Our sputtering and implant tools need an oil-free high-vacuum pump on their 320 mm gate valves. We want a two-stage cryopump with its cold head, run from the helium compressors we already own.

1. Quantity: 300 a year. Works cost: under 6,000 euros each, without compressor and hoses.
2. Inlet: ISO-F 320 flange, 425 mm across, with twelve 14 mm holes on a 395 mm circle. The pump stands on it, inlet down.
3. Other connections to the vacuum: two KF25 flanges and one CF16 flange.
4. Pumping speed for nitrogen: at least 2,500 l/s. It must also hold water vapour, argon and hydrogen. Base pressure: below 1e-6 Pa.
5. Ready to pump within two hours of a warm start.
6. The compressor gives helium at 23 bar and takes it back at 7 bar. Hoses fit 1/2 inch self-sealing male couplings. It also feeds a four-wire lead, 200 V three-phase.
7. Everything that holds helium must bear 25 bar with a factor of at least 1.5 against yield.
8. When full, the pump is warmed to as much as 70 °C and flushed with nitrogen. The vessel must begin to vent by itself before it reaches 20 kPa above atmosphere, and close again unaided.
9. At least 12,000 running hours between services. Moving parts and their seals must be renewable without opening the vacuum.
10. Height at most 650 mm. Nothing but hoses and leads more than 260 mm from the inlet's axis. Mass at most 50 kg, and liftable by hoist.
11. The operator must be able to read the temperature of the coldest surfaces at the pump, without power.
12. No oil or grease in the vacuum. RoHS applies.

## Design

**What the inlet asks of the cold**

The ISO-F 320 flange leaves me a bore of 308 mm, or 745 cm². Nitrogen at room temperature strikes an opening at 11.8 l/s per cm², so a perfect trap would pump 8,790 l/s. The 2,500 l/s asked for means catching 28% of what arrives.

Water freezes at 80 to 100 K, nitrogen and argon below 20 K. Hydrogen needs charcoal at that lower temperature. So there are two cold stages: the first carries a shield and an inlet louver, the second an array of fins with charcoal on their sheltered faces.

The louver decides the speed. Five rings, all sloped at 45° on a 22 mm pitch, hide the array well, but the outermost then leaves only 20 mm to the shield's wall. I steepen them outward from 45° to 73°, which leaves 33 mm there. A few rays then reach the array directly, about 1.4% by my estimate. I accept that heat for the speed.

Through the shield's 293 mm mouth, a room-temperature chamber radiates at most 0.067 m² × 459 W/m² = 31 W. With about 10 W for the shield's sides and the cylinder, the first stage needs some 40 W. I aim for 5 W at 20 K on the second.

The shield is 1.5 mm copper, 296 mm outside, so it clears the shell by 6 mm, and by 4.3 mm over its screw heads. Thin copper also serves the two-hour start. It is bright nickel outside to reflect heat, and black inside so that stray radiation doesn't bounce on to the array.

**Moving the displacers for 12,000 hours**

The compressor's two pressures suit a Gifford-McMahon refrigerator. Bores of 70 and 32 mm with a 24 mm stroke at 72 rpm give a gross 1.6 MPa × 73 cm³ × 1.2/s = 140 W on the first stage and 1.6 MPa × 19.3 cm³ × 1.2/s = 37 W on the second. Regenerator and conduction losses take most of that.

Gas pressure could drive the displacers: a 14.4 mm piston at 16 bar gives the 260 N I need. But nothing then fixes the ends of the stroke. In 12,000 hours there are 52 million cycles, and 104 million end stops to cushion. A crank with a 12 mm throw fixes both ends, with 1 mm clearance. Its 22 mm roller runs in a Scotch yoke between two guided rods.

An outside motor would need a shaft seal that keeps helium in for 52 million turns. I put the motor inside the returning helium, so its shaft needs no such seal, and its wires pass the wall in a sealed receptacle. Upright, its 84 mm can and 12 mm end plate would take the 568 mm height to 664 mm, and it would need bevel gears. It lies horizontally.

The 12 mm rod sees 1.6 MPa × 113 mm² = 181 N of gas force, plus about 80 N of drag, when the supply opens 34° before dead centre. That asks 260 N × 12 mm × sin 34° = 1.7 N m. The valve takes about 0.9 N m. The 4.5 N m motor has a margin of 1.7.

The crank pin's tip also turns the valve rotor, so the timing can't slip. Supply is open for about 130° and exhaust for 168°, never together. The hardened rotor runs on a graphite-filled polyimide stator. Supply pressure on its 22 mm stem gives 608 N and a spring 125 N, so 733 N holds the faces shut. I estimate the gas between them pushes back with up to 490 N.

The displacers are phenolic, which conducts little heat. Copper screens fill the first. Lead shot would be the natural filling for the second, but RoHS leads me to bismuth. By estimate it stores 3.4 times the heat capacity of the helium passing in a stroke, where lead would store about 5 times.

**Holding helium and vacuum**

I set the helium relief valve at 27 bar and check there. The first cylinder, 1 mm thick, carries 2.7 × 35.5 / 1 = 96 MPa. Annealed 304 yields at about 205, a factor of 2.1. The motor can carries 48 MPa. The four motor mount screws share 12.9 kN, or 160 MPa each, against 450 for a class 70 screw.

Brazing leaves the copper stations soft, and they may yield at as little as 33 MPa. In the first, a 12 mm floor would see 1.24 × 2.7 × 35² / 12² = 28 MPa as a plain disc, and its central hole may double that, well past yield. I make the floor 20 mm: 2 × 1.24 × 2.7 × 35² / 20² = 20.5 MPa, a factor of 1.6, and its thick rim helps. I thicken it downward, which leaves the displacers their length; the shield's backing then clears the top fin by 10 mm. The second station's 6 mm floor has no hole, and its rim holds it: 0.75 × 2.7 × 16.1² / 6² = 15 MPa, a factor of 2.2.

The vessel is welded 304, electropolished for the base pressure. A bursting disc would protect it once; regeneration needs a valve that closes again. A sprung poppet seals on a 15.7 mm circle, so 3 N opens it at 3 / 193 mm² = 15.5 kPa. Four M8 bosses take lifting eyes.

For the temperature I prefer a hydrogen bulb with a capillary and a dial. An electrical sensor would need power.

**Three hundred a year for 6,000 euros**

That number won't pay for press tools or dies. The shield, fins and louver rings are spun from soft copper on simple mandrels, with rounded corners. The louver's spokes are laser cut and bent. Round vessel parts are turned with spigots or sockets that locate them for TIG welding; the shell is rolled from one sheet.

The drive housing is milled from aluminium, which also keeps mass down. A casting saves chips but adds a pattern and the risk of porous walls. Cylinders and copper stations are turned with 0.1 mm braze clearance on the diameter, brazed in a vacuum furnace, then honed. Yoke, rods, crank pin and rotor are 440C, hardened and ground. Seals are filled PTFE.

I buy the motor, bearings, couplings, dial, KF clamp and blank, CF nipple, O-rings and screws.

**Putting it together, and taking it apart**

The vessel is welded, polished and leak tested. The cylinder is brazed and honed. Bushes, yoke, valve and the closed motor unit go into the housing, and the helium lines follow. The filled displacers are pinned to the rod and lowered into the cylinder. After a run on the bench, the whole head is bolted to the neck. Shield and array follow through the inlet, each on indium foil. The thermometer's bulb goes in through its port and is screwed against the array, and then the louver closes the inlet, on foil too. The relief valve, blanks and lead come last.

For service the drive lifts out with its displacers, while the cylinder stays and keeps the vacuum closed. Two foot screws and two neck screws lie under the motor, so they go in from below.

**Against the list**

- Cost: not costed. Spinning, laser cutting and catalogue parts serve it, but all parts must still be priced against the 6,000 euros.
- Quantity: met in the choice of processes; none needs a die.
- Inlet, KF25 and CF16 flanges: met, 425 mm across with twelve 14 mm holes on 395 mm, two KF25 and one CF16.
- Nitrogen speed: to be tested. I estimate 3,050 l/s, about 35% capture. The sheltering louver costs most of the rest.
- Other gases and base pressure: to be tested; I expect about 1e-7 Pa.
- Two-hour start: to be tested; my estimate is 103 minutes.
- Compressor connections: met, two 1/2 inch male couplings and four wires for 200 V three-phase. The buyer has yet to give the frequency: a 72 rpm synchronous motor is made for 60 Hz, and turns at 60 rpm on 50 Hz.
- 25 bar with a factor of 1.5: met by calculation only in part. Cylinders, can and screws pass, and so do the copper stations, the first with its 20 mm floor at a factor of 1.6. Not shown yet are the 12 mm aluminium end plate with its holes, the housing and its covers, which I must calculate, and the bought receptacle, whose pressure rating I need. I still want a pressure test.
- Venting: met, begins at 15.5 to 17 kPa, since an O-ring that isn't yet flattened holds the poppet up to 0.7 mm out against its spring. Full lift needs 4.6 N, so pressure rises further in a heavy release. It vents into the room, and implant tools may load the pump with hydrogen and toxic gas; whether it needs a pipe to an exhaust is an open question to the buyer.
- 70 °C: met by FKM seals (good for 200 °C), tin-antimony solder (melts at 235 °C) and indium (157 °C). Not shown for the charcoal's epoxy: a grade that holds at 70 °C must be chosen.
- 12,000 hours: to be tested.
- Service under vacuum: met for the refrigerator and its drive, but the displacers need 291 mm of lift to clear the cylinder. Missed for the vessel's relief valve, which has to wait for a warm pump. A shut-off ahead of it could trap pressure in the vessel, so the model has none, and before release I must ask the buyer instead: may its poppet and O-ring be renewed with the pump warm and vented?
- Height: met, 568 mm. Reach: met, 235 mm at the supply coupling.
- Mass: met, about 41 kg: vessel 21, cold copper 7.7, refrigerator and drive 12.5. Lifting: met only in strength, as a single M8 eye bolt to DIN 580 bears 140 kg upright. The eye bolts for the four bosses, and a spreader that keeps the slings off the supply tube, must still be added to the model.
- Temperature reading without power: met from about 14 to 24 K; above that the dial only shows that the array is too warm.
- No oil or grease in the vacuum: met; the valve's greased rings are on the helium side. RoHS: met by the bismuth, at the price of a thinner second-stage margin; the bought helium relief valve is of leaded brass and relies on the exemption for copper alloys. The first stage's 40 W and the second stage's 5 W at 20 K need a cold test.

design.py (build123d, millimetres) builds the pieces and their assembly, and ends with product, the parts list, where each made piece names the folder of its shop programs. Its other words: bodies: what moves as one, the first standing still; joins: how the copies of a body hold; joints: a tree, each at 0 in the pose drawn; after: joints that move first; holds_by: the pair that keeps a setting, or hand, or load; flexible: thin and springy; stops: copies that meet at the end of a range; loops: pins that close a linkage; springs: their two ends; cables: drawn only; order: each copy with the way it comes from, and how far; show: about six seconds of the product at work; along: threaded on before the wire is fixed; yearly: how many are made in a year; spec: the ratings, loads, sizes and flows of such a product; harnesses: wires and cables with their ends, holds and runs, cut to length. Part 1 of 3:

FILE: design.py
"""Two-stage cryopump, 12-inch class, with its Gifford-McMahon cold head."""
from math import asin, cos, degrees, radians, sin, tan

from build123d import *


# Standard parts
PITCH = {3: 0.5, 4: 0.7, 5: 0.8, 6: 1, 8: 1.25}
CLEAR = {3: 3.4, 4: 4.5, 5: 5.5, 6: 6.6}
HEAD = {4: (7, 3), 5: (8.5, 4), 6: (10, 5)}  # ISO 4762: head, key
WASHER, LUG_RING_T = (9, 4.3, 1), 0.8  # DIN 6796 for M4, at 1.5 Nm (2 kN), and a ring terminal; drawn flat
TIE_WASHER = (9.9, 6.1, 1.6)  # DIN 7980 for M6, pressed flat
CIRCLIP_D, CIRCLIP_T, CIRCLIP_GROOVE, CIRCLIP_LAND = 21, 1, 1.1, 1.5  # DIN 472 for a bore of 20
PIPE, PIPE_DRILL = (13.16, 1.337), 11.4  # R1/4, ISO 7: diameter and pitch, tap drill
# O-rings: bore as fitted, cord
NECK_RING, FOOT_RING, CAP_RING, COVER_RING = (104, 2.5), (84, 3), (54, 2.5), (48, 2.5)
CASE_RING, CAN_RING, STATOR_RING, STEM_RING = (74, 2.5), (100, 2.5), (44.8, 1.8), (18.8, 1.8)
SEAL_RING, ROD_RING, PORT_RING, POPPET_RING = (62.6, 2.5), (14, 2), (14, 2.5), (11.4, 2.5)
SUPPLY_RING, RETURN_RING, NOSE_RING, SOCKET_RING, KF_RING = (8, 2), (14, 2), (11.2, 1.5), (16, 1.5), (28, 5)
GLAND_DEPTH, GLAND_WIDTH = 0.76, 1.4  # in cords
STRETCH, LEAD_ANGLE = 1.02, 30  # of an O-ring in an outside groove; of the cone that leads it into its bore
SLIP, BRAZE, WELD, PRESS, SEAT = 0.06, 0.1, 0.2, 0.025, 0.008  # on the diameter
EDGE, SHEET_EDGE = 0.3, 0.2  # breaks of the cut edges that a hand meets

# Vessel
INLET_D, INLET_T, INLET_RECESS, INLET_RECESS_H = 425, 20, 318, 4.5  # ISO-F 320
INLET_PCD, INLET_HOLE, INLET_HOLES = 395, 14, 12
SHELL_D, SHELL_T, SHELL_Z = 312, 2, 10  # walls and weld sockets
BASE_Z, BASE_T, BASE_BEVEL, SOCKET = 285, 8, 4, 5
SHELL_H = BASE_Z - SOCKET - SHELL_Z
NECK_D, NECK_BORE, NECK_Z, NECK_FLANGE_T = 110, 104, 396, 12
NECK_H = NECK_Z - NECK_FLANGE_T - BASE_Z + 2 * SOCKET
FLANGE_D, FLANGE_PCD, FLANGE_T, SPIGOT_H, HEAD_PASS = 138, 125, 13, 5, 11
BOSS_D, BOSS_H, BOSS_PCD, BOSS_SPIGOT, BOSS_SINK, BOSS_THREAD = 16, 13, 281, 12, 3, 14  # for DIN 580 M8 eye bolts
PORT_R, PORT_D, PORT_SPIGOT = 136, 28, 25
KF_D, KF_RIM, KF_RECESS, KF_RECESS_H, KF_SLOPE, KF_WEB = 40, 3, 26.2, 2.5, 15, 3.9  # KF25
KF_H, KF_BORE, CLAMP_D, CLAMP_H = 25, 22, 57, 16
KF_BACK = KF_RIM + (KF_D - PORT_D) / 2 * tan(radians(KF_SLOPE))
PAD_D, PAD_H, PAD_T, PAD_BORE, PAD_PCD, LID_T, LID_SPIGOT = 46, 28, 7, 14, 36, 6, 4
PAD_Z = BASE_Z + PAD_H
CF_D, CF_T, CF_PCD, CF_WALL, CF_TIP, CF_TIP_H, CF_FLOOR, CF_GASKET = 34, 7.5, 27, 21.4, 18.3, 0.65, 1.2, 2  # CF16
CF_SLOPE, CF_TUBE, CF_BORE, CF_Y, CF_Z, CF_L = 20, 19, 16, 172, 152, 19
CF_GAP, CF_FALL = CF_GASKET - 2 * CF_TIP_H, CF_TIP_H + (CF_WALL - CF_TIP) / 2 * tan(radians(CF_SLOPE))

# Vessel relief valve: opens at 15 kPa
ELBOW_D, ELBOW_T, ELBOW_R, ELBOW_SINK = 16, 1.5, 28, 4
RELIEF_D, RELIEF_Y, RELIEF_Z, RELIEF_L, RELIEF_COLLAR, RELIEF_END = 38, 173, 363, 34, 4, 4
RELIEF_THREAD, SEAT_H, SEAT_BORE, SEAT_SINK = (33, 1), 13, 14, 6
VENT_D, VENT_PCD, PEG_D, PEG_PCD, PEG_DEPTH = 8, 21, 2, 32, 2
POPPET_D, POPPET_T, POPPET_STEM, POPPET_NOSE, LIFT = 23, 4, 4, 13.4, 4
GUIDE_D, GUIDE_SEAT, GUIDE_Z = 7, 6, SEAT_H + POPPET_T + LIFT
RELIEF_SPRING = (0.6, 9, RELIEF_L - RELIEF_END - SEAT_H - POPPET_T)  # wire, outside, fitted
KNOB_D, KNOB_H, KNOB_Z = 9, 6, RELIEF_L - SEAT_H + 1
ELBOW_Z = PAD_Z + LID_T - ELBOW_SINK
ELBOW_RISE, ELBOW_RUN = RELIEF_Z - ELBOW_Z, RELIEF_Y + SEAT_SINK - PORT_R

# Cylinder and displacers
STROKE, END_GAP, BORE_1, BORE_2, TUBE_T = 24, 1, 70, 32, 1
THROW = STROKE / 2
STATION_1_Z, STATION_1_D, STATION_1_PCD = 242, 96, 88
STATION_2_Z, STATION_2_D, STATION_2_PCD, STATION_2_FLOOR, STATION_2_H, COLD_BORE, COLD_L = 111, 52, 44, 6, 50, BORE_2 + 0.2, 36
STATION_T, STATION_FLOOR, STATION_H, LEAD_IN, FOIL_T = 10, 20, 50, 3, 0.2
FOOT_Z = NECK_Z + FLANGE_T
TUBE_1_Z, TUBE_2_Z = STATION_1_Z + STATION_FLOOR, STATION_2_Z + STATION_2_FLOOR + COLD_L
TUBE_1_L, TUBE_2_L = FOOT_Z - SPIGOT_H - LEAD_IN - TUBE_1_Z, TUBE_1_Z - LEAD_IN - TUBE_2_Z
DISP_1_Z, DISP_2_Z = TUBE_1_Z + END_GAP + THROW, TUBE_2_Z - COLD_L + END_GAP + THROW
DISP_1_D, DISP_2_D, SEAL_W, SEAL_T, SEAL_GROOVE, SEAL_LEAD = 69.6, 31.7, 4, 1.5, 4.2, 0.4
CROWN_T, CROWN_THREAD, CROWN_L, CROWN_BOSS, CROWN_H, CROWN_PIN_Z, CROWN_PCD = 6, (56, 1.5), 10, 22, 17, 11, 36
CROWN_Z = FOOT_Z - SPIGOT_H - END_GAP - THROW - CROWN_T
DISP_1_L = CROWN_Z - DISP_1_Z
PACK_1_D, PACK_1_Z, PLENUM_D, PLENUM_H, GAS_HOLE = 54, 28, 46, 6, 4
LINK_D, LINK_DEPTH, LINK_PIN, LINK_PIN_Z, KNOCK_OUT, ROD_PIN = 22, 16, (6, 40), 8, 3, (4, 20)
DISP_2_L, DISP_2_BODY = DISP_1_Z + LINK_DEPTH - 1 - DISP_2_Z, 122
DISP_2_PIN_Z, DISP_2_INLET_Z, SEAL_2_Z, SEAL_2_SLIT = DISP_1_Z + LINK_PIN_Z - DISP_2_Z, 138, 110, 0.5
PACK_2_D, PACK_2_TOP, PLENUM_2_D, PLENUM_2_H, FRIT_T = 25, 104, 22, 3, 2
PLUG_THREAD, PLUG_L, PLUG_TOP, PLUG_POST, PLUG_PCD, PLUG_PEG = (26, 1), 8, 14.5, 9, 14, (3, 4)
TIP_D, OUTLET_D, OUTLET_Z = BORE_2 - 0.6, 2.5, PLUG_TOP + PLENUM_2_H / 2
PACK_2_Z = PLUG_TOP + PLENUM_2_H
EXPANDER_T, EXPANDER_ARC, SEAL_2_W = 0.3, 340, SEAL_W / 2

# Cold surfaces; a spun dish is (centre hole, flat radius, inside bend, angle, slant, thickness)
SHIELD_BORE, SHIELD_T, SHIELD_BEND, SHIELD_HOLE = 293, 1.5, 4, 56
SHIELD = (SHIELD_HOLE, SHIELD_BORE / 2 - SHIELD_BEND, SHIELD_BEND, 90, 222, SHIELD_T)
BACKING_D, BACKING_T = 220, 2
SHIELD_Z = STATION_1_Z - FOIL_T
LOUVER_Z, LOUVER_EYE, LOUVER_PITCH, LOUVER_LIP, LOUVER_BEND, LOUVER_SLANT, LOUVER_T = 13, 14, 22, 0.5, 1.6, 32, 0.8
LOUVER_ANGLES = (45, 52, 59, 66, 73)  # steeper outward: they let gas by, and hide the array from the inlet
BLADES = [(LOUVER_EYE + n * LOUVER_PITCH, angle) for n, angle in enumerate(LOUVER_ANGLES)]
LOUVERS = [(2 * (r - LOUVER_LIP) if r > LOUVER_EYE else 0, r, LOUVER_BEND, angle, LOUVER_SLANT, LOUVER_T) for r, angle in BLADES]
LUG_T, LUG_W, LUG_H, LUG_R, LUG_SPREAD = 15, 18, 12, 139, 2.2
SPOKE_T, SPOKE_H, SPOKE_BEND, SPOKE_END, SPOKE_FOOT, TOOTH_H = 3, 14, 3, 144, 14, 12
SPOKE_HEEL = SPOKE_T + SPOKE_BEND
LUG_SIDE = SPOKE_T / 2 + SPOKE_BEND + LUG_W / 2  # from the middle of a spoke
LUG_ANGLE, LUG_Z = degrees(asin(LUG_SIDE / LUG_R)), LOUVER_Z + SPOKE_T + FOIL_T
SPOKE_HOLE, SPOKE_HOLE_X = 5, LUG_R * cos(radians(LUG_ANGLE))
ARRAY_D, ARRAY_T, ARRAY_STEP, ARRAY_SPIGOT, ARRAY_BORE = 58, 5, 1.5, 55, 53
ARRAY_Z = STATION_2_Z - FOIL_T - ARRAY_T
FINS, FIN_PITCH, FIN_R, FIN_BEND, FIN_ANGLE, FIN_T, CHARCOAL_T = 6, 20, 58, 6, 35, 0.5, 2
FIN = (ARRAY_SPIGOT + BRAZE, FIN_R, FIN_BEND, FIN_ANGLE, 30, FIN_T)
CHARCOAL = (ARRAY_D + 4, FIN_R, FIN_BEND - CHARCOAL_T, FIN_ANGLE, 22, CHARCOAL_T)
FIN_Z = ARRAY_Z + ARRAY_T - ARRAY_STEP

# Hydrogen vapour thermometer
GAUGE_D, GAUGE_T, GAUGE_Z, DIAL_D, DIAL_Z, TICKS, SWEEP = 75, 30, 382, 65, 6, 41, 270
UNION_D, UNION_Z, STEM_H, STEM_SPIGOT, STEM_BORE, STEM_WEB = 19, 16, 24, 12, 6, 4
GAUGE_DROP = GAUGE_Z - PAD_Z
BULB_D, BULB_BORE, BULB_TAIL, BULB_L, BULB_FLAT, BULB_EYE, BULB_PLUG = 10, 6, 16, 42, 4, 5, 5
CAPILLARY_D, CAPILLARY_T, CAPILLARY_BEND, CAPILLARY_PASS = 1.6, 0.4, 20, BULB_D + 2  # the bulb passes port and shield
BULB_Z, BULB_Y = ARRAY_Z - BULB_FLAT / 2, BULB_EYE - STATION_2_PCD / 2
CAPILLARY_DROP, CAPILLARY_RUN = PAD_Z + STEM_H + 1 - BULB_Z, PORT_R + BULB_Y - BULB_L + BULB_PLUG + 2

# Drive housing; heights from the motor's axis
AXIS_Z, BLOCK_W, WAIST_W, WAIST_Z, FRONT, REAR, TOP = 480, 114, 110, -21, -50, 42, 58
CORNER, BROW, FOOT_T, NOTCH_W = 9, 4, 13, 13
SOLE = FOOT_Z - AXIS_Z
REGISTER_D, CASE_D, CASE_Y, WINDOW = 84, 78, -8, (57, 15, 4.5)
BUSH_D, BUSH_L, RECESS_Z, RECESS_D, ROD_GLAND, ROD_SEAL_W, ROD_PASS = 20, 14, -64, 24, 17.5, 3, 12.6
BUSH_SINK = CIRCLIP_LAND + CIRCLIP_GROOVE
BUSH_Z = RECESS_Z + BUSH_SINK
CAP_D, CAP_T, CAP_PCD, CAP_BOSS, CAP_H, CAP_CONE, CAP_SPIGOT, CAP_SINK, CAP_POCKET = 82, 10, 70, 54, 30, 12, 58, 14, 9
COVER_D, COVER_T, COVER_PCD, COVER_FLAT, RIB_W, RIB_H, RIB_BEVEL = 90, 7, 79, 41, 38, 22, 7
COVER_SPIGOT, COVER_ROOM, FEED_Z, GAS_D, DUCT_END = 4, 16, 11, 6, -22
TAP_DEPTH = {4: 7.5, 5: 12, 6: 15}

# Scotch yoke and rotary valve
YOKE_W, YOKE_H, YOKE_T, YOKE_R, YOKE_SLOT = 54, 46, 12, 16, (47, 22.05)
ROD_D, ROD_SPIGOT, ROD_SINK, UPPER_ROD_L, ROD_END, ROD_VENT = 12, 8, 8, 49, 6, 3
ROD_FLOOR = YOKE_H / 2 - ROD_SINK - 1
LOWER_ROD_L = AXIS_Z - YOKE_H / 2 - CROWN_Z - CROWN_PIN_Z + ROD_END
ROLLER, VALVE_BEARING = (8, 12.5, 22, 7), (35, 39, 47, 7)  # 608 and 6807: bore, inner ring, outside, width
CRANK_D, CRANK_Y, CRANK_L, CRANK_SCREW_Z, SHAFT_D, SHAFT_SHOULDER = 40, 8, 28, 16, 12, 17
SHAFT_KEY, KEY_FLOOR, KEYWAY_TOP = (18, 4), 3.5, 7.8  # DIN 6885 A: length, side; from the axis
PIN_D, PIN_SINK, PIN_TIP, PIN_L, COLLAR_D = 8, 14, 6, 24, 11
THRUST_D, THRUST_T, SLOT_LEAD = 30, 1.6, 1
PIN_COLLAR, PIN_SEAT = CRANK_Y - ROLLER[3] / 2, CRANK_Y + ROLLER[3] / 2 + 2.5
CLIP_GROOVE, CLIP_D, CLIP_T, CLIP_Z = 6, 12, 0.7, PIN_COLLAR + ROLLER[3] + 0.15  # DIN 6799
BEARING_Y, BEARING_PASS, ROTOR_Y, ROTOR_D, ROTOR_L, DRIVE_DEPTH = -12, 43.5, -9, 38, 15, 8
VALVE_R, VALVE_W, VALVE_DEPTH, PORT_ARC, EXHAUST_ARC, SUPPLY_LAG, EXHAUST_LAG = 9, 5, 4, 64, 40, 30, 225
# The supply is open for 128 degrees from 34 before bottom dead centre, the exhaust for 168 from 141 after it
STATOR_D, STATOR_FACE, STATOR_BODY, STATOR_STEM, STATOR_L, STATOR_PORT_Z, STATOR_SEAT = 48, 26, 21.5, 22, 31, 11.5, 26
STATOR_Y, STEM_RING_Z, STATOR_LEAD, STATOR_RINGS, DRAW_THREAD = ROTOR_Y - ROTOR_L, STATOR_L - 4, 0.8, (-6.5, 6.5), (6, 10)
DUCT_Y, GALLERY_W, GALLERY_SLOPE = STATOR_Y - STATOR_PORT_Z, 9, 14
GALLERY_D = STATOR_D + GALLERY_W * tan(radians(GALLERY_SLOPE))
KEY_PIN, KEY_R, KEY_SINK, STATOR_VENT = (3, 12), 18.5, 6, 2
VALVE_SPRING = (2, 14, STATOR_Y - STATOR_SEAT - FRONT + COVER_ROOM)  # wire, outside, fitted

# Motor can and helium lines
CAN_D, CAN_BORE, CAN_Y, PLUG_H, HOLLOW_D = 110, 104, 56, 9, 94
MOUNT_T, MOUNT_CORNER, MOUNT_PCD = CAN_Y - REAR, 8, 136
MOUNT_SINK, MOUNT_RECESS, MOUNT_WEB = 8, 70, 12
END_D, END_Y, END_T, END_FLAT, TIE_PCD, TIE_SPLIT = 140, 140, 12, 60, 124, 7.5
BACK = END_Y + END_T
MOTOR_D, MOTOR_L, MOTOR_NOSE, MOTOR_NOSE_L, MOTOR_PCD, BREATHER_PCD, SHAFT_L = 100, 72, 34, 18, 48, 62, 44
SUPPLY_X, SUPPLY_D, SUPPLY_T, ARM_W, ARM_L, ARM_FLANGE, ARM_SCREWS, ARM_SINK = 69, 8, 1.5, 16, 34, 10, 26, 4
STAY_H, STAY_T, STAY_SCREWS, STAY_POCKET, STAY_SINK, POCKET_D, POCKET_H = 35, 14, 22, (10.5, 6), 8, 7.5, 4
STAY_W, STAY_Z = 2 * (SUPPLY_X - END_FLAT), -(END_T + STAY_T) / 2
SUPPLY_Y = FRONT - FEED_Z + ARM_W / 2 - ARM_SINK
SUPPLY_L = BACK + STAY_Z + STAY_SINK - SUPPLY_Y  # it bottoms in both sockets
STUB_D, STUB_NECK, STUB_HEX, COUPLING_Z, COUPLING_L = 16, 22, 22, 31, 37
STUB_THREAD, STUB_THREAD_L, NOSE_D, NOSE_L = (18, 1.5), 11, 13.5, 6
STUB_L = COUPLING_Z + STUB_THREAD_L + NOSE_L
NOSE_RING_Z = STUB_L - NOSE_L / 2
RETURN_X, RETURN_D, RETURN_T, RETURN_PCD, RETURN_BORE = -38, 50, 6, 38, 8
SAFETY_Z, SOCKET_Z, SOCKET_THREAD, SOCKET_NOSE, SOCKET_SINK = 37, -33, (16, 1), (14, 1), 13
EARTH_X, EARTH_Z = 24, 20
PLUG_Y, PLUG_LENGTH, LEAD_D, LEAD_END = BACK + 9, 44, 6.4, (-45, 290, 375)


def circle(pcd, angles):
    return [(pcd / 2 * cos(radians(a)), pcd / 2 * sin(radians(a))) for a in angles]


SQUARE, DIAGONAL, SIX = range(0, 360, 90), range(45, 360, 90), range(0, 360, 60)
INLET_AT = circle(INLET_PCD, [(n + 0.5) * 360 / INLET_HOLES for n in range(INLET_HOLES)])
PORT_AT, BOSS_AT = circle(2 * PORT_R, SQUARE), circle(BOSS_PCD, DIAGONAL)
PAD_AT, CF_AT = circle(PAD_PCD, (90, 210, 330)), circle(CF_PCD, SIX)
# Where the drive overhangs the flanges at the rear, their screws go in from below
NECK_UNDER_AT, FOOT_UNDER_AT = circle(FLANGE_PCD, (30, 150)), circle(FLANGE_PCD, (67, 113))
NECK_AT, FOOT_AT, FOOT_BOLT_AT = circle(FLANGE_PCD, [270]), circle(FLANGE_PCD, (15, 165, 195, 345)), circle(FLANGE_PCD, (247, 293))
VENT_AT, PEG_AT = circle(VENT_PCD, SQUARE), circle(PEG_PCD, DIAGONAL)
LUG_ANGLES = [a - LUG_ANGLE for a in SQUARE]
LUG_SCREW_ANGLES = [a + side * LUG_SPREAD for a in LUG_ANGLES for side in (-1, 1)]
SHIELD_AT, ARRAY_AT = circle(STATION_1_PCD, SIX), circle(STATION_2_PCD, (90, 180, 270, 0))
LOUVER_AT = circle(2 * LUG_R, [-a for a in LUG_ANGLES])  # as seen from the inlet
CROWN_AT, PLUG_AT, KEY_AT = circle(CROWN_PCD, DIAGONAL), circle(PLUG_PCD, (0, 180)), circle(2 * KEY_R, (90, 180))
CAP_AT, COVER_AT, RETURN_AT = circle(CAP_PCD, SQUARE), circle(COVER_PCD, DIAGONAL), circle(RETURN_PCD, DIAGONAL)
MOTOR_AT, BREATHER_AT, MOUNT_AT = circle(MOTOR_PCD, DIAGONAL), circle(BREATHER_PCD, SQUARE), circle(MOUNT_PCD, DIAGONAL)
TIE_AT = circle(TIE_PCD, [a + side * TIE_SPLIT for a in DIAGONAL for side in (-1, 1)])
ARM_AT, STAY_AT = circle(ARM_SCREWS, (90, 270)), circle(STAY_SCREWS, (90, 270))
FORE, AFT, RIGHT, FLIP = Rot(90, 0, 0), Rot(-90, 0, 0), Rot(0, 90, 0), Rot(180, 0, 0)  # z toward -y, +y, +x, -z


# Features, used inside a BuildPart

def disc(d, z0, z1, mode=Mode.ADD):
    with Locations((0, 0, (z0 + z1) / 2)):
        Cylinder(d / 2, abs(z1 - z0), mode=mode)


def bore(d, z0, z1, at=((0, 0),)):
    with Locations(*at):
        disc(d, z0, z1, Mode.SUBTRACT)


def cross_hole(d, z, start, end, angles=(0,)):
    bore(d, start, end, [Pos(0, 0, z) * Rot(0, 0, a) * RIGHT for a in angles])


def tapped(d, z, at, depth=None):
    """Blind threads down from z, drilled two and a half pitches deeper."""
    depth = depth or TAP_DEPTH[d]
    bore(d, z - depth, z, at)
    bore(d - PITCH[d], z - depth - 2.5 * PITCH[d], z, at)


def bevel(part, size, *rims):
    """Chamfers the round edges given as (diameter, z)."""
    chamfer([e for e in part.edges().filter_by(GeomType.CIRCLE) for d, z in rims
             if abs(e.radius - d / 2) + (e.arc_center - Vector(0, 0, z)).length < 0.001], size)


def turned(*points, mode=Mode.ADD):
    """Revolves a half section of (diameter, z) points."""
    with BuildSketch(Plane.XZ, mode=Mode.PRIVATE) as half:
        Polygon(*[(d / 2, z) for d, z in points], align=None)
    add(revolve(half.sketch, Axis.Z, mode=Mode.PRIVATE), mode=mode)


def lead_in(d, z, size=1, way=-1, angle=LEAD_ANGLE):
    root = z + way * size / tan(radians(angle))
    turned((0, z), (0, root), (d, root), (d + 2 * size, z), mode=Mode.SUBTRACT)


def hexagon(flats, z0, z1, mode=Mode.ADD):
    with BuildSketch(Plane.XY.offset(z0), mode=Mode.PRIVATE) as outline:
        RegularPolygon(flats / 2, 6, major_radius=False)
    extrude(outline.sketch, z1 - z0, mode=mode)


def groove(d, z0, z1):
    turned((d, z0), (d + 12, z0), (d + 12, z1), (d, z1), mode=Mode.SUBTRACT)


def ring_groove(ring, z):
    groove(ring[0], z - GLAND_WIDTH * ring[1] / 2, z + GLAND_WIDTH * ring[1] / 2)


def gland(ring, width=GLAND_WIDTH):
    """Diameter and depth of the recess for a face seal."""
    return ring[0] + 2 * width * ring[1], GLAND_DEPTH * ring[1]


def ring_recess(ring, z, way=-1, width=GLAND_WIDTH):
    d, depth = gland(ring, width)
    bore(d, z, z + way * depth)


def bush_seat(z):
    bore(BUSH_D, z, z + BUSH_SINK + BUSH_L)
    bore(CIRCLIP_D, z + CIRCLIP_LAND, z + BUSH_SINK)


def valve_arc(middle, span):
    with BuildSketch(mode=Mode.PRIVATE) as slot:
        with BuildLine(mode=Mode.PRIVATE) as path:
            CenterArc((0, 0), VALVE_R, middle - span / 2, span)
        SlotArc(path.edge(), VALVE_W)
    return slot.sketch


def rib_section(root):
    """Corners of the cover's cross rib, as (across, height)."""
    half = [(RIB_W / 2, root), (RIB_W / 2, RIB_H - RIB_BEVEL), (RIB_W / 2 - RIB_BEVEL, RIB_H)]
    return half + [(-u, v) for u, v in reversed(half)]


def make_tube(outside, inside, length):
    with BuildPart() as p:
        disc(outside, 0, length)
        if inside:
            bore(inside, 0, length)
    return p.part


def make_dish(hole, flat, bend, angle, slant, t, edge=0):
    with BuildPart() as p:
        with BuildSketch(Plane.XZ) as half:
            with BuildLine():
                sides = []
                for z, radius in ((0, bend + t), (t, bend)):
                    floor = Line((hole / 2, z), (flat, z))
                    corner = JernArc(floor @ 1, (1, 0), radius, angle)
                    sides.append((floor @ 0, PolarLine(corner @ 1, slant, angle) @ 1))
                for outer, inner in zip(*sides):
                    Line(outer, inner)
            make_face()
            if edge:
                chamfer([half.vertices().sort_by_distance(end)[0] for side in sides for end in side if end.X > edge], edge)
        revolve(axis=Axis.Z)
    return p.part


# Vessel

def make_inlet_flange():
    with BuildPart() as p:
        disc(INLET_D, 0, INLET_T)
        bore(SHELL_D - 2 * SHELL_T, 0, INLET_T)
        bore(INLET_RECESS, 0, INLET_RECESS_H)
        bore(SHELL_D + WELD, SHELL_Z, INLET_T)
        bevel(p, 1, (INLET_D, 0), (INLET_D, INLET_T))
        bevel(p, EDGE, (INLET_RECESS, 0), (SHELL_D - 2 * SHELL_T, INLET_RECESS_H))
        with Locations(Pos(0, 0, INLET_T), FLIP), Locations(*INLET_AT):
            CounterSinkHole(INLET_HOLE / 2, INLET_HOLE / 2 + EDGE, INLET_T, 90)
    return p.part


def make_shell():
    with BuildPart() as p:
        disc(SHELL_D, 0, SHELL_H)
        bore(SHELL_D - 2 * SHELL_T, 0, SHELL_H)
        cross_hole(CF_TUBE + WELD, CF_Z - SHELL_Z, 0, SHELL_D, [90])
    return p.part


def make_base_plate():
    with BuildPart() as p:
        disc(SHELL_D, -SOCKET, 0)
        disc(SHELL_D - 2 * SHELL_T - WELD, -BASE_T, 0)
        bevel(p, BASE_BEVEL, (SHELL_D, 0))
        bore(NECK_BORE, -BASE_T, 0)
        bore(NECK_D + WELD, -SOCKET, 0)
        bore(PORT_SPIGOT, -BASE_T, 0, PORT_AT)
        bore(BOSS_SPIGOT, -BOSS_SINK, 0, BOSS_AT)
    return p.part


def make_neck():
    return make_tube(NECK_D, NECK_BORE, NECK_H)


def make_neck_flange():
    with BuildPart() as p:
        disc(FLANGE_D, -NECK_FLANGE_T, 0)
        bore(NECK_BORE, -NECK_FLANGE_T, 0)
        bore(NECK_D + WELD, -NECK_FLANGE_T, SOCKET - NECK_FLANGE_T)
        ring_recess(NECK_RING, 0)
        bevel(p, 0.5, (FLANGE_D, 0), (FLANGE_D, -NECK_FLANGE_T))
        bore(6, -NECK_FLANGE_T, 0, NECK_AT)
        bore(CLEAR[6], -NECK_FLANGE_T, 0, NECK_UNDER_AT)
        bore(HEAD_PASS, -NECK_FLANGE_T, 0, FOOT_UNDER_AT)
    return p.part


def make_boss():
    with BuildPart() as p:
        disc(BOSS_D, 0, BOSS_H)
        disc(BOSS_SPIGOT - WELD, 0.5 - BOSS_SINK, 0)
        bevel(p, 1.5, (BOSS_D, BOSS_H))
        tapped(8, BOSS_H, [(0, 0)], BOSS_THREAD)
    return p.part


def kf_flange():
    turned((0, 0), (0, -KF_BACK), (PORT_D, -KF_BACK), (KF_D, -KF_RIM), (KF_D, 0))
    bore(KF_RECESS, -KF_RECESS_H, 0)


def make_kf_port():
    with BuildPart() as p:
        disc(PORT_D, -KF_H, 0)
        disc(PORT_SPIGOT - WELD, -KF_H - BASE_T, 0)
        kf_flange()
        bore(KF_BORE, -KF_H - BASE_T, 0)
    return p.part


def make_kf_blank():
    with BuildPart() as p:
        disc(PORT_D, -7, 0)
        kf_flange()
    return p.part


def make_bolted_port():
    with BuildPart() as p:
        disc(PAD_D, -PAD_T, 0)
        disc(PORT_D, -PAD_H, 0)
        disc(PORT_SPIGOT - WELD, -PAD_H - BASE_T, 0)
        bore(PAD_BORE, -PAD_H - BASE_T, 0)
        ring_recess(PORT_RING, 0)
        bevel(p, 0.5, (PAD_D, 0), (PAD_D, -PAD_T))
        bore(4, -PAD_T, 0, PAD_AT)
    return p.part


def port_lid(part):
    disc(PAD_D, 0, LID_T)
    disc(PAD_BORE - WELD, -LID_SPIGOT, 0)
    bevel(part, 0.5, (PAD_D, 0), (PAD_D, LID_T))
    bore(CLEAR[4], 0, LID_T, PAD_AT)


def cf_flange(hole):
    disc(CF_D, -CF_T, 0)
    turned((0, 0), (0, -CF_FLOOR), (CF_TIP - 0.4, -CF_FLOOR), (CF_TIP, -CF_TIP_H), (CF_WALL, -CF_FALL), (CF_WALL, 0), mode=Mode.SUBTRACT)
    bore(hole, -CF_T, 0, CF_AT)


def make_cf_port():
    with BuildPart() as p:
        disc(CF_TUBE, -CF_L, 0)
        cf_flange(4)
        bore(CF_BORE, -CF_L, 0)
    return p.part


def make_cf_blank():
    with BuildPart() as p:
        cf_flange(4.4)
    return p.part


# Vessel relief valve

def make_elbow_flange():
    with BuildPart() as p:
        port_lid(p)
        bore(11, -LID_SPIGOT, LID_T)
        bore(ELBOW_D + BRAZE, LID_T - ELBOW_SINK, LID_T)
    return p.part


def make_bent_tube(rise, run, radius, d, wall):
    with BuildPart() as p:
        with BuildLine(Plane.YZ) as path:
            FilletPolyline((0, 0), (0, rise), (run, rise), radius=radius)
        with BuildSketch():
            Circle(d / 2)
            Circle(d / 2 - wall, mode=Mode.SUBTRACT)
        sweep(path=path.wire())
    return p.part


def make_elbow():
    return make_bent_tube(ELBOW_RISE, ELBOW_RUN, ELBOW_R, ELBOW_D, ELBOW_T)


def make_relief_seat():
    with BuildPart() as p:
        disc(RELIEF_D, 0, RELIEF_COLLAR)
        disc(RELIEF_THREAD[0], 0, SEAT_H)
        groove(RELIEF_THREAD[0] - 1.6, RELIEF_COLLAR, RELIEF_COLLAR + 2.5)
        bore(SEAT_BORE, 0, SEAT_H)
        bore(ELBOW_D + BRAZE, 0, SEAT_SINK)
        bevel(p, 2.3, (SEAT_BORE, SEAT_H))
        bevel(p, 0.7, (RELIEF_THREAD[0], SEAT_H), (RELIEF_D, 0))
    return p.part


def make_relief_cap():
    with BuildPart() as p:
        disc(RELIEF_D, RELIEF_COLLAR, RELIEF_L)
        bore(RELIEF_THREAD[0] - RELIEF_THREAD[1], 0, RELIEF_L - RELIEF_END)
        bore(RELIEF_THREAD[0], 0, SEAT_H + 2)
        bore(GUIDE_SEAT, 0, RELIEF_L)
        bevel(p, 0.7, (RELIEF_D, RELIEF_L))
        bore(VENT_D, RELIEF_L - RELIEF_END, RELIEF_L, VENT_AT)
        bore(PEG_D, RELIEF_L - PEG_DEPTH, RELIEF_L, PEG_AT)
    return p.part


def make_relief_bush():
    """Guides the poppet's stem and the spring, and stops the lift."""
    with BuildPart() as p:
        disc(GUIDE_D, 0, RELIEF_L - RELIEF_END - GUIDE_Z)
        disc(GUIDE_SEAT + PRESS, 0, RELIEF_L - GUIDE_Z)
        bevel(p, 0.3, (GUIDE_SEAT + PRESS, RELIEF_L - GUIDE_Z))
        bore(POPPET_STEM, 0, RELIEF_L)
    return p.part


def make_poppet():
    with BuildPart() as p:
        disc(POPPET_D, 0, POPPET_T)
        disc(POPPET_NOSE, -LIFT, 0)
        bevel(p, 0.8, (POPPET_NOSE, -LIFT))
        groove(POPPET_RING[0], -POPPET_RING[1], 0)
        disc(POPPET_STEM - 0.1, 0, KNOB_Z)
        disc(3, 0, KNOB_Z + KNOB_H)
        groove(2.3, KNOB_Z, KNOB_Z + 1.6)
    return p.part


def make_relief_knob():
    with BuildPart() as p:
        disc(KNOB_D, 0, KNOB_H)
        bore(3, 0, KNOB_H)
        bevel(p, 0.5, (KNOB_D, 0), (KNOB_D, KNOB_H))
    return p.part


def make_spring(wire, outside, length):
    return make_tube(outside, outside - 2 * wire, length)


# Thermometer

def make_gauge_stem():
    with BuildPart() as p:
        port_lid(p)
        disc(UNION_D, 0, UNION_Z)
        disc(STEM_SPIGOT - WELD, 0, STEM_H)
        bore(CAPILLARY_D + BRAZE, 0, STEM_H)
        bore(STEM_BORE, -LID_SPIGOT, STEM_H - STEM_WEB)
    return p.part


def make_capillary():
    return make_bent_tube(-CAPILLARY_DROP, CAPILLARY_RUN, CAPILLARY_BEND, CAPILLARY_D, CAPILLARY_T)


def make_sensor_well():
    with BuildPart() as p:
        disc(BULB_D, 0, BULB_L)
        bore(BULB_BORE, BULB_TAIL + 4, BULB_L)
        with Locations(*[(0, side * (BULB_FLAT + BULB_D) / 2, BULB_TAIL / 2) for side in (-1, 1)]):
            Box(BULB_D, BULB_D, BULB_TAIL, mode=Mode.SUBTRACT)
        cross_hole(CLEAR[4], BULB_EYE, -BULB_D, BULB_D, [90])
    return p.part


def make_well_plug():
    return make_tube(BULB_BORE - BRAZE, CAPILLARY_D + BRAZE, BULB_PLUG)


# Cold surfaces

def make_shield():
    with BuildPart() as p:
        add(make_dish(*SHIELD))
        bore(CLEAR[4], 0, SHIELD_T, SHIELD_AT)
        bore(CAPILLARY_PASS, 0, SHIELD_T, [(0, PORT_R)])
        cross_hole(CLEAR[3], SHIELD_Z - LUG_Z - LUG_H / 2, LUG_R, SHIELD_BORE, [-a for a in LUG_SCREW_ANGLES])
    return p.part


def make_shield_backing():
    """Stiffens the shield's floor, and spreads the screws' force over the indium."""
    with BuildPart() as p:
        add(make_tube(BACKING_D, SHIELD_HOLE, BACKING_T))
        bore(CLEAR[4], 0, BACKING_T, SHIELD_AT)
    return p.part


def lug_outline():
    with BuildSketch(mode=Mode.PRIVATE) as plan:
        with Locations((-LUG_R, 0)):
            Circle(SHIELD_BORE / 2)
            with Locations((SHIELD_BORE / 2, 0)):
                Rectangle(2 * LUG_T, LUG_W, mode=Mode.INTERSECT)
    return plan.sketch


def make_shield_lug():
    with BuildPart() as p:
        extrude(lug_outline(), LUG_H)
        bore(4, 0, LUG_H)
        with Locations((-LUG_R, 0)):
            cross_hole(3, LUG_H / 2, LUG_R - LUG_T, LUG_R + LUG_T, (-LUG_SPREAD, LUG_SPREAD))
    return p.part


def spoke_outline():
    """A bar on edge, with a sloping seat for each ring."""
    with BuildSketch(mode=Mode.PRIVATE) as side:
        with Locations((SPOKE_END, SPOKE_HEEL)):
            Rectangle(SPOKE_END - SPOKE_T, SPOKE_H, align=(Align.MAX, Align.MIN))
        for r, angle in BLADES:
            heel, run = (LOUVER_BEND + LOUVER_T) * tan(radians(angle / 2)), TOOTH_H / tan(radians(angle))
            with Locations((r + heel, SPOKE_HEEL + SPOKE_H)):
                Polygon((0, 0), (run + SPOKE_T, 0), (run + SPOKE_T, TOOTH_H), (run, TOOTH_H), align=None)
    return side.sketch


def make_louver_spoke():
    with BuildPart() as p:
        extrude(spoke_outline(), SPOKE_T)
        with BuildSketch(Plane.YZ.offset(SPOKE_END)):  # foot
            with Locations((SPOKE_HEEL, SPOKE_HEEL)):
                Circle(SPOKE_HEEL)
                Circle(SPOKE_BEND, mode=Mode.SUBTRACT)
            Rectangle(SPOKE_HEEL, SPOKE_HEEL, align=Align.MIN, mode=Mode.INTERSECT)
            with Locations((0, SPOKE_HEEL)):
                Rectangle(SPOKE_T, LUG_W, align=Align.MIN)
        extrude(amount=-SPOKE_FOOT)
        with Locations((SPOKE_HOLE_X, 0)):
            cross_hole(SPOKE_HOLE, LUG_SIDE + SPOKE_T / 2, 0, SPOKE_T, [90])
    return p.part


def make_louver_ring(n):
    return make_dish(*LOUVERS[n], SHEET_EDGE)


def make_array_disc():
    with BuildPart() as p:
        disc(ARRAY_D, 0, ARRAY_T - ARRAY_STEP)
        disc(ARRAY_SPIGOT, 0, ARRAY_T)
        bore(CLEAR[4], 0, ARRAY_T, ARRAY_AT)
    return p.part


def make_array_spacer():
    with BuildPart() as p:
        disc(ARRAY_D, FIN_T, FIN_PITCH)
        disc(ARRAY_SPIGOT, FIN_T, FIN_PITCH + ARRAY_STEP)
        bore(ARRAY_BORE, 0, FIN_PITCH + ARRAY_STEP)
        bore(ARRAY_SPIGOT + BRAZE, 0, ARRAY_STEP + 0.3)
        groove(ARRAY_SPIGOT, 2 * ARRAY_STEP + 0.3, FIN_PITCH - ARRAY_STEP)
    return p.part


def make_array_fin():
    return make_dish(*FIN)


# Cylinder and displacers

def cylinder_mouth(d, z, flare):
    """A socket for the tube below, and a cone that leads the seal onto the tube's own."""
    bore(d + 2 * TUBE_T + BRAZE, -SPIGOT_H, z - LEAD_IN)
    turned((0, z), (0, z - LEAD_IN), (d + 0.6, z - LEAD_IN), (d + 0.6, z - LEAD_IN + 0.6), (d + flare, z), mode=Mode.SUBTRACT)


def make_cylinder_flange():
    with BuildPart() as p:
        disc(FLANGE_D, 0, FLANGE_T)
        disc(NECK_BORE - WELD, -SPIGOT_H, 0)
        cylinder_mouth(BORE_1, FLANGE_T - SPIGOT_H, 2)
        bore(REGISTER_D, FLANGE_T - SPIGOT_H - 0.3, FLANGE_T)
        ring_recess(FOOT_RING, FLANGE_T)
        bevel(p, 0.5, (FLANGE_D, 0), (FLANGE_D, FLANGE_T))
        bore(6, 0, FLANGE_T, FOOT_AT + FOOT_BOLT_AT + NECK_UNDER_AT)
        bore(CLEAR[6], 0, FLANGE_T, NECK_AT + FOOT_UNDER_AT)
    return p.part


def make_cylinder(d, length):
    with BuildPart() as p:
        add(make_tube(d + 2 * TUBE_T, d, length))
        lead_in(d, length, TUBE_T / 2, angle=20)
    return p.part


def make_first_cylinder():
    return make_cylinder(BORE_1, TUBE_1_L)


def make_second_cylinder():
    return make_cylinder(BORE_2, TUBE_2_L)


def make_first_station():
    with BuildPart() as p:
        disc(STATION_1_D, 0, STATION_T)
        disc(BORE_1 + 8, 0, STATION_H)
        bore(BORE_1 + 2 * TUBE_T + BRAZE, STATION_FLOOR, STATION_H)
        cylinder_mouth(BORE_2, STATION_FLOOR, 4)
        bore(4, 0, STATION_T, SHIELD_AT)
    return p.part


def make_second_station():
    """Its bare copper is the wall of the cold space, and the hone's run-out."""
    with BuildPart() as p:
        disc(STATION_2_D, 0, STATION_T)
        disc(BORE_2 + 6, 0, STATION_2_H)
        bore(COLD_BORE, STATION_2_FLOOR, STATION_2_H)
        bore(BORE_2 + 2 * TUBE_T + BRAZE, STATION_2_FLOOR + COLD_L, STATION_2_H)
        bore(4, 0, STATION_T, ARRAY_AT)
    return p.part


def make_first_displacer():
    with BuildPart() as p:
        disc(DISP_1_D, PACK_1_Z, DISP_1_L)
        disc(BORE_1 - 1.2, 0, PACK_1_Z)  # the gas sweeps the heat station through this gap
        groove(BORE_1 - 4, PACK_1_Z - PLENUM_H, PACK_1_Z)
        groove(SEAL_RING[0], DISP_1_L - SEAL_GROOVE, DISP_1_L)
        bore(PACK_1_D, PACK_1_Z, DISP_1_L)
        bore(CROWN_THREAD[0], DISP_1_L - CROWN_L - 3, DISP_1_L)
        bore(PLENUM_D, PACK_1_Z - PLENUM_H, PACK_1_Z)
        bore(LINK_D, 0, LINK_DEPTH)
        cross_hole(GAS_HOLE, PACK_1_Z - PLENUM_H / 2, 0, BORE_1, DIAGONAL)
        cross_hole(LINK_PIN[0], LINK_PIN_Z, -LINK_PIN[1] / 2, BORE_1)
        cross_hole(KNOCK_OUT, LINK_PIN_Z, -BORE_1, 0)
        with Locations(Pos(0, 0, LINK_PIN_Z) * RIGHT):  # the pin lies between the drill's cone and a set screw
            lead_in(KNOCK_OUT, -LINK_PIN[1] / 2, (LINK_PIN[0] - KNOCK_OUT) / 2, angle=59)
            tapped(8, BORE_1 / 2, [(0, 0)], (BORE_1 - LINK_PIN[1]) / 2 + 2)
    return p.part


def make_displacer_cap():
    with BuildPart() as p:
        disc(DISP_1_D - 0.4, 0, CROWN_T)
        disc(CROWN_BOSS, 0, CROWN_H)
        disc(CROWN_THREAD[0], -CROWN_L, 0)
        groove(CROWN_THREAD[0] - 2.4, -3, 0)
        bevel(p, 1, (CROWN_THREAD[0], -CROWN_L), (CROWN_BOSS, CROWN_H))
        bore(PLENUM_D, -CROWN_L, 2 - CROWN_L)
        bore(ROD_D + 0.3, CROWN_PIN_Z - ROD_END - 1, CROWN_H)
        bore(GAS_HOLE, -CROWN_L, CROWN_T, CROWN_AT)
        cross_hole(ROD_PIN[0], CROWN_PIN_Z, -CROWN_BOSS, CROWN_BOSS)
    return p.part


def make_first_seal():
    with BuildPart() as p:
        add(make_tube(BORE_1, BORE_1 - 2 * SEAL_T, SEAL_W))
        bevel(p, SEAL_LEAD, (BORE_1, 0))
        lead_in(BORE_1 - 2 * SEAL_T, 0, SEAL_LEAD, way=1)
    return p.part


def make_second_displacer():
    with BuildPart() as p:
        disc(DISP_2_D, OUTLET_Z, DISP_2_BODY)
        disc(TIP_D, 0, OUTLET_Z)  # the gas sweeps the heat station through this gap
        groove(TIP_D - 1.4, PLUG_TOP, PACK_2_Z)
        disc(LINK_D - 0.4, 0, DISP_2_L)
        groove(BORE_2 - 2 * (SEAL_T + EXPANDER_T) - 0.2, SEAL_2_Z, SEAL_2_Z + SEAL_GROOVE)
        bore(PACK_2_D, 0, PACK_2_TOP)
        bore(PLENUM_2_D, 0, PACK_2_TOP + PLENUM_2_H)
        cross_hole(OUTLET_D, OUTLET_Z, PLUG_POST, BORE_2, SIX)
        bore(PLUG_THREAD[0], 0, PLUG_L + 2)
        bore(8, 0, DISP_2_L)
        cross_hole(GAS_HOLE, DISP_2_INLET_Z, -LINK_D, LINK_D)
        cross_hole(LINK_PIN[0] + 0.1, DISP_2_PIN_Z, -LINK_D, LINK_D)
    return p.part


def make_displacer_plug():
    with BuildPart() as p:
        disc(PLUG_THREAD[0], 0, PLUG_L)
        bevel(p, 0.6, (PLUG_THREAD[0], 0), (PLUG_THREAD[0], PLUG_L))
        disc(PACK_2_D - 0.6, 0, PLUG_TOP)
        disc(PLUG_POST, 0, PACK_2_Z)  # holds the filter disc off, over a plenum
        bore(PLUG_PEG[0], 0, PLUG_PEG[1], PLUG_AT)  # for a pin spanner
    return p.part


def make_second_seal():
    """One of two split rings, each of which covers the other's slit."""
    with BuildPart() as p:
        add(make_tube(BORE_2, BORE_2 - 2 * SEAL_T, SEAL_2_W))
        bevel(p, 0.3, (BORE_2, 0))
        with Locations((-BORE_2 / 2, 0, SEAL_2_W / 2)):
            Box(4 * SEAL_T, SEAL_2_SLIT, SEAL_2_W, mode=Mode.SUBTRACT)
    return p.part


def make_seal_expander():
    with BuildPart() as p:
        with BuildSketch(Plane.XZ):
            with Locations((BORE_2 / 2 - SEAL_T - EXPANDER_T / 2, SEAL_W / 2)):
                Rectangle(EXPANDER_T, SEAL_W)
        revolve(axis=Axis.Z, revolution_arc=EXPANDER_ARC)
    return p.part


# Drive

def foot_outline():
    """Notched for the head of the front neck screw."""
    with BuildSketch(mode=Mode.PRIVATE) as plan:
        Circle(FLANGE_D / 2)
        with Locations((0, -(FLANGE_PCD + NOTCH_W) / 2)):
            SlotCenterToCenter(NOTCH_W, NOTCH_W, rotation=90, mode=Mode.SUBTRACT)
    return plan.sketch


def make_housing():
    shoulder = SOLE + FOOT_T
    side = [(WAIST_W / 2, shoulder), (WAIST_W / 2, WAIST_Z), (BLOCK_W / 2, WAIST_Z), (BLOCK_W / 2, TOP - CORNER), (BLOCK_W / 2 - CORNER, TOP)]
    with BuildPart() as p:
        with BuildSketch(Plane.XZ.offset(-REAR)):
            Polygon(*side, *[(-x, z) for x, z in reversed(side)], align=None)
        extrude(amount=REAR - FRONT)
        with Locations((-BLOCK_W / 2, FRONT), (BLOCK_W / 2, FRONT)):
            Box(CORNER * 2 ** 0.5, CORNER * 2 ** 0.5, 2 * TOP, rotation=(0, 0, 45), mode=Mode.SUBTRACT)
        with Locations((0, FRONT, TOP)):
            Box(BLOCK_W, BROW * 2 ** 0.5, BROW * 2 ** 0.5, rotation=(45, 0, 0), mode=Mode.SUBTRACT)
        # Foot
        extrude(Pos(0, 0, SOLE) * foot_outline(), FOOT_T)
        disc(REGISTER_D - SLIP, SOLE - SPIGOT_H, SOLE)
        bore(CLEAR[6], SOLE, shoulder, FOOT_AT + FOOT_BOLT_AT)
        bore(6, SOLE, shoulder, FOOT_UNDER_AT)
        # Crank case
        with Locations(AFT):
            bore(CASE_D, CASE_Y, REAR)
            lead_in(CASE_D, REAR)
            tapped(6, REAR, MOUNT_AT)
        # Valve chamber and its duct to the cylinder
        with Locations(FORE):
            bore(BEARING_PASS, 0, -FRONT)
            bore(VALVE_BEARING[2] - 2 * SEAT, -BEARING_Y, -FRONT)
            bore(STATOR_D, VALVE_BEARING[3] - BEARING_Y, -FRONT)
            with Locations((0, 0, -DUCT_Y)):  # the inner O-ring passes the duct's mouth in this gallery, unsqueezed
                turned((0, -GALLERY_W / 2), (STATOR_D, -GALLERY_W / 2), (GALLERY_D, 0), (STATOR_D, GALLERY_W / 2), (0, GALLERY_W / 2),
                       mode=Mode.SUBTRACT)
            ring_recess(COVER_RING, -FRONT)
            lead_in(STATOR_D, -FRONT - gland(COVER_RING)[1], STATOR_LEAD)
            tapped(6, -FRONT, COVER_AT)
        bore(GAS_D, SOLE - SPIGOT_H, 0, [(0, DUCT_Y)])
        with BuildSketch(Plane.XY.offset(SOLE - SPIGOT_H)):
            SlotCenterPoint((0, (DUCT_Y + DUCT_END) / 2), (0, DUCT_END), GAS_D + 1)
        extrude(amount=VALVE_DEPTH, mode=Mode.SUBTRACT)
        # Rod guide, and the window that the yoke goes in by
        bore(RECESS_D, SOLE - SPIGOT_H, RECESS_Z)
        bush_seat(RECESS_Z)
        bore(ROD_GLAND, BUSH_Z, BUSH_Z + BUSH_L + ROD_SEAL_W + 0.2)
        bore(ROD_PASS, BUSH_Z, 0)
        bore(CAP_SPIGOT, TOP - CAP_SINK - 0.5, TOP)
        lead_in(CAP_SPIGOT, TOP)
        with BuildSketch():
            RectangleRounded(*WINDOW)
        extrude(amount=TOP, mode=Mode.SUBTRACT)
        tapped(5, TOP, CAP_AT)
    return p.part


def make_top_cap():
    with BuildPart() as p:
        disc(CAP_D, 0, CAP_T)
        disc(CAP_BOSS, 0, CAP_H)
        disc(CAP_SPIGOT - SLIP, -CAP_SINK, 0)
        bevel(p, CAP_CONE, (CAP_BOSS, CAP_H))
        bevel(p, 0.7, (CAP_D, CAP_T), (CAP_SPIGOT - SLIP, -CAP_SINK))
        ring_groove(CAP_RING, -CAP_SINK / 2)
        bush_seat(-CAP_SINK)
        bore(ROD_D + 2, 0, CAP_H - 3)
        bore(CLEAR[5], 0, CAP_T, CAP_AT)
        bore(CAP_POCKET, CAP_T - POCKET_H, CAP_T, CAP_AT)
    return p.part


def make_guide_bush():
    with BuildPart() as p:
        disc(BUSH_D + 2 * PRESS, 0, BUSH_L)
        bore(ROD_D + 2 * PRESS, 0, BUSH_L)  # closes to the rod's nominal size as the bush is pressed in
        bevel(p, 0.5, (BUSH_D + 2 * PRESS, BUSH_L), (ROD_D + 2 * PRESS, 0))
    return p.part


def make_rod_seal():
    d, cone = ROD_RING[0], SEAL_LEAD / tan(radians(LEAD_ANGLE))
    with BuildPart() as p:
        turned((0, 0), (d, 0), (d, ROD_SEAL_W - cone), (d - 2 * SEAL_LEAD, ROD_SEAL_W), (0, ROD_SEAL_W))
        bore(ROD_D - SLIP, 0, ROD_SEAL_W)
    return p.part


def make_yoke():
    with BuildPart() as p:
        with BuildSketch():
            RectangleRounded(YOKE_W, YOKE_H, YOKE_R)
            SlotOverall(*YOKE_SLOT, mode=Mode.SUBTRACT)
        extrude(amount=YOKE_T / 2, both=True)
        chamfer(p.faces().sort_by(Axis.Z)[0].inner_wires()[0].edges(), SLOT_LEAD)
        cross_hole(ROD_SPIGOT, 0, ROD_FLOOR, YOKE_H, (90, 270))  # blind, so the roller's tracks are unbroken
    return p.part


def rod(part, length):
    disc(ROD_D - SLIP, 0, length)
    disc(ROD_SPIGOT + PRESS, -ROD_SINK, 0)
    bevel(part, 0.8, (ROD_D - SLIP, length), (ROD_SPIGOT + PRESS, -ROD_SINK))


def make_upper_rod():
    with BuildPart() as p:
        rod(p, UPPER_ROD_L)
        bore(4, -ROD_SINK, UPPER_ROD_L)  # vents the room in the top cap
        cross_hole(ROD_VENT, ROD_END, -ROD_D, ROD_D)
    return p.part

def make_lower_rod():
    with BuildPart() as p:
        rod(p, LOWER_ROD_L)
        cross_hole(ROD_PIN[0] + 0.1, LOWER_ROD_L - ROD_END, -ROD_D, ROD_D)
    return p.part


def make_crank():
    with BuildPart() as p:
        disc(CRANK_D, 0, CRANK_L)
        bevel(p, 1, (CRANK_D, 0), (CRANK_D, CRANK_L))
        bore(SHAFT_D, 0, CRANK_L)
        bore(PIN_D, 0, CRANK_L, [(THROW, 0)])
        Box(KEYWAY_TOP, SHAFT_KEY[1], CRANK_L, align=(Align.MAX, Align.CENTER, Align.MIN), mode=Mode.SUBTRACT)
        cross_hole(6, CRANK_SCREW_Z, -CRANK_D, 0)  # the set screw bears on the key, and keeps the crank against the shaft's shoulder
    return p.part


def make_crank_pin():
    with BuildPart() as p:
        disc(PIN_D + PRESS, -PIN_SINK, 0)
        disc(COLLAR_D, 0, PIN_COLLAR)
        disc(ROLLER[0] + SEAT, 0, PIN_SEAT)
        disc(PIN_TIP - SLIP, 0, PIN_L)
        groove(CLIP_GROOVE, CLIP_Z, CLIP_Z + CLIP_T + 0.05)
        bevel(p, 0.5, (PIN_D + PRESS, -PIN_SINK), (PIN_TIP - SLIP, PIN_L))
    return p.part


def make_thrust_washer():
    """Keeps the yoke from swinging about its rods into the housing."""
    return make_tube(THRUST_D, COLLAR_D + 0.1, THRUST_T)


def make_valve_rotor():
    with BuildPart() as p:
        disc(VALVE_BEARING[0] + SEAT, 0, ROTOR_L)
        disc(ROTOR_D, ROTOR_Y - BEARING_Y + VALVE_BEARING[3], ROTOR_L)
        bevel(p, 0.5, (VALVE_BEARING[0] + SEAT, 0))
        with BuildSketch(Plane.XY.offset(ROTOR_L)):  # supply groove
            with PolarLocations(VALVE_R / 2, 1, -SUPPLY_LAG):
                SlotCenterToCenter(VALVE_R, VALVE_W)
        extrude(amount=-VALVE_DEPTH, mode=Mode.SUBTRACT)
        extrude(valve_arc(-EXHAUST_LAG, EXHAUST_ARC), ROTOR_L, dir=(0, 0, 1), mode=Mode.SUBTRACT)
        with BuildSketch():  # takes the crank pin's tip
            with Locations((THROW, 0)):
                SlotCenterToCenter(1, PIN_TIP)
        extrude(amount=DRIVE_DEPTH, mode=Mode.SUBTRACT)
        chamfer(p.faces().sort_by(Axis.Z)[0].inner_wires().sort_by(Axis.X)[-1].edges(), SLOT_LEAD)
    return p.part


def make_valve_stator():
    with BuildPart() as p:
        disc(STATOR_FACE, 0, 2)
        disc(STATOR_D - 0.15, 2, STATOR_BODY)
        disc(STATOR_STEM - 0.15, 2, STATOR_L)  # supply pressure on this stem closes the valve faces
        for offset in STATOR_RINGS:  # all three rings are greased and squeezed 11%, so that the stator slides
            ring_groove(STATOR_RING, STATOR_PORT_Z + offset)
        ring_groove(STEM_RING, STEM_RING_Z)
        bore(VALVE_W, 0, STATOR_L)
        bore(VALVE_SPRING[1] + 1, STATOR_SEAT, STATOR_L)
        bore(DRAW_THREAD[0], STATOR_SEAT - DRAW_THREAD[1], STATOR_SEAT)  # for a screw to draw it out by
        extrude(valve_arc(270, PORT_ARC), VALVE_DEPTH, dir=(0, 0, 1), mode=Mode.SUBTRACT)
        bore(VALVE_W, 0, STATOR_PORT_Z, [(0, -VALVE_R)])
        cross_hole(GAS_D, STATOR_PORT_Z, VALVE_R - GAS_D / 2, STATOR_D, [270])
        bore(KEY_PIN[0] + 0.2, 0, STATOR_BODY, KEY_AT[:1])
        bore(STATOR_VENT, 0, STATOR_BODY, KEY_AT[1:])  # vents the room behind, and is too small for the pin
    return p.part
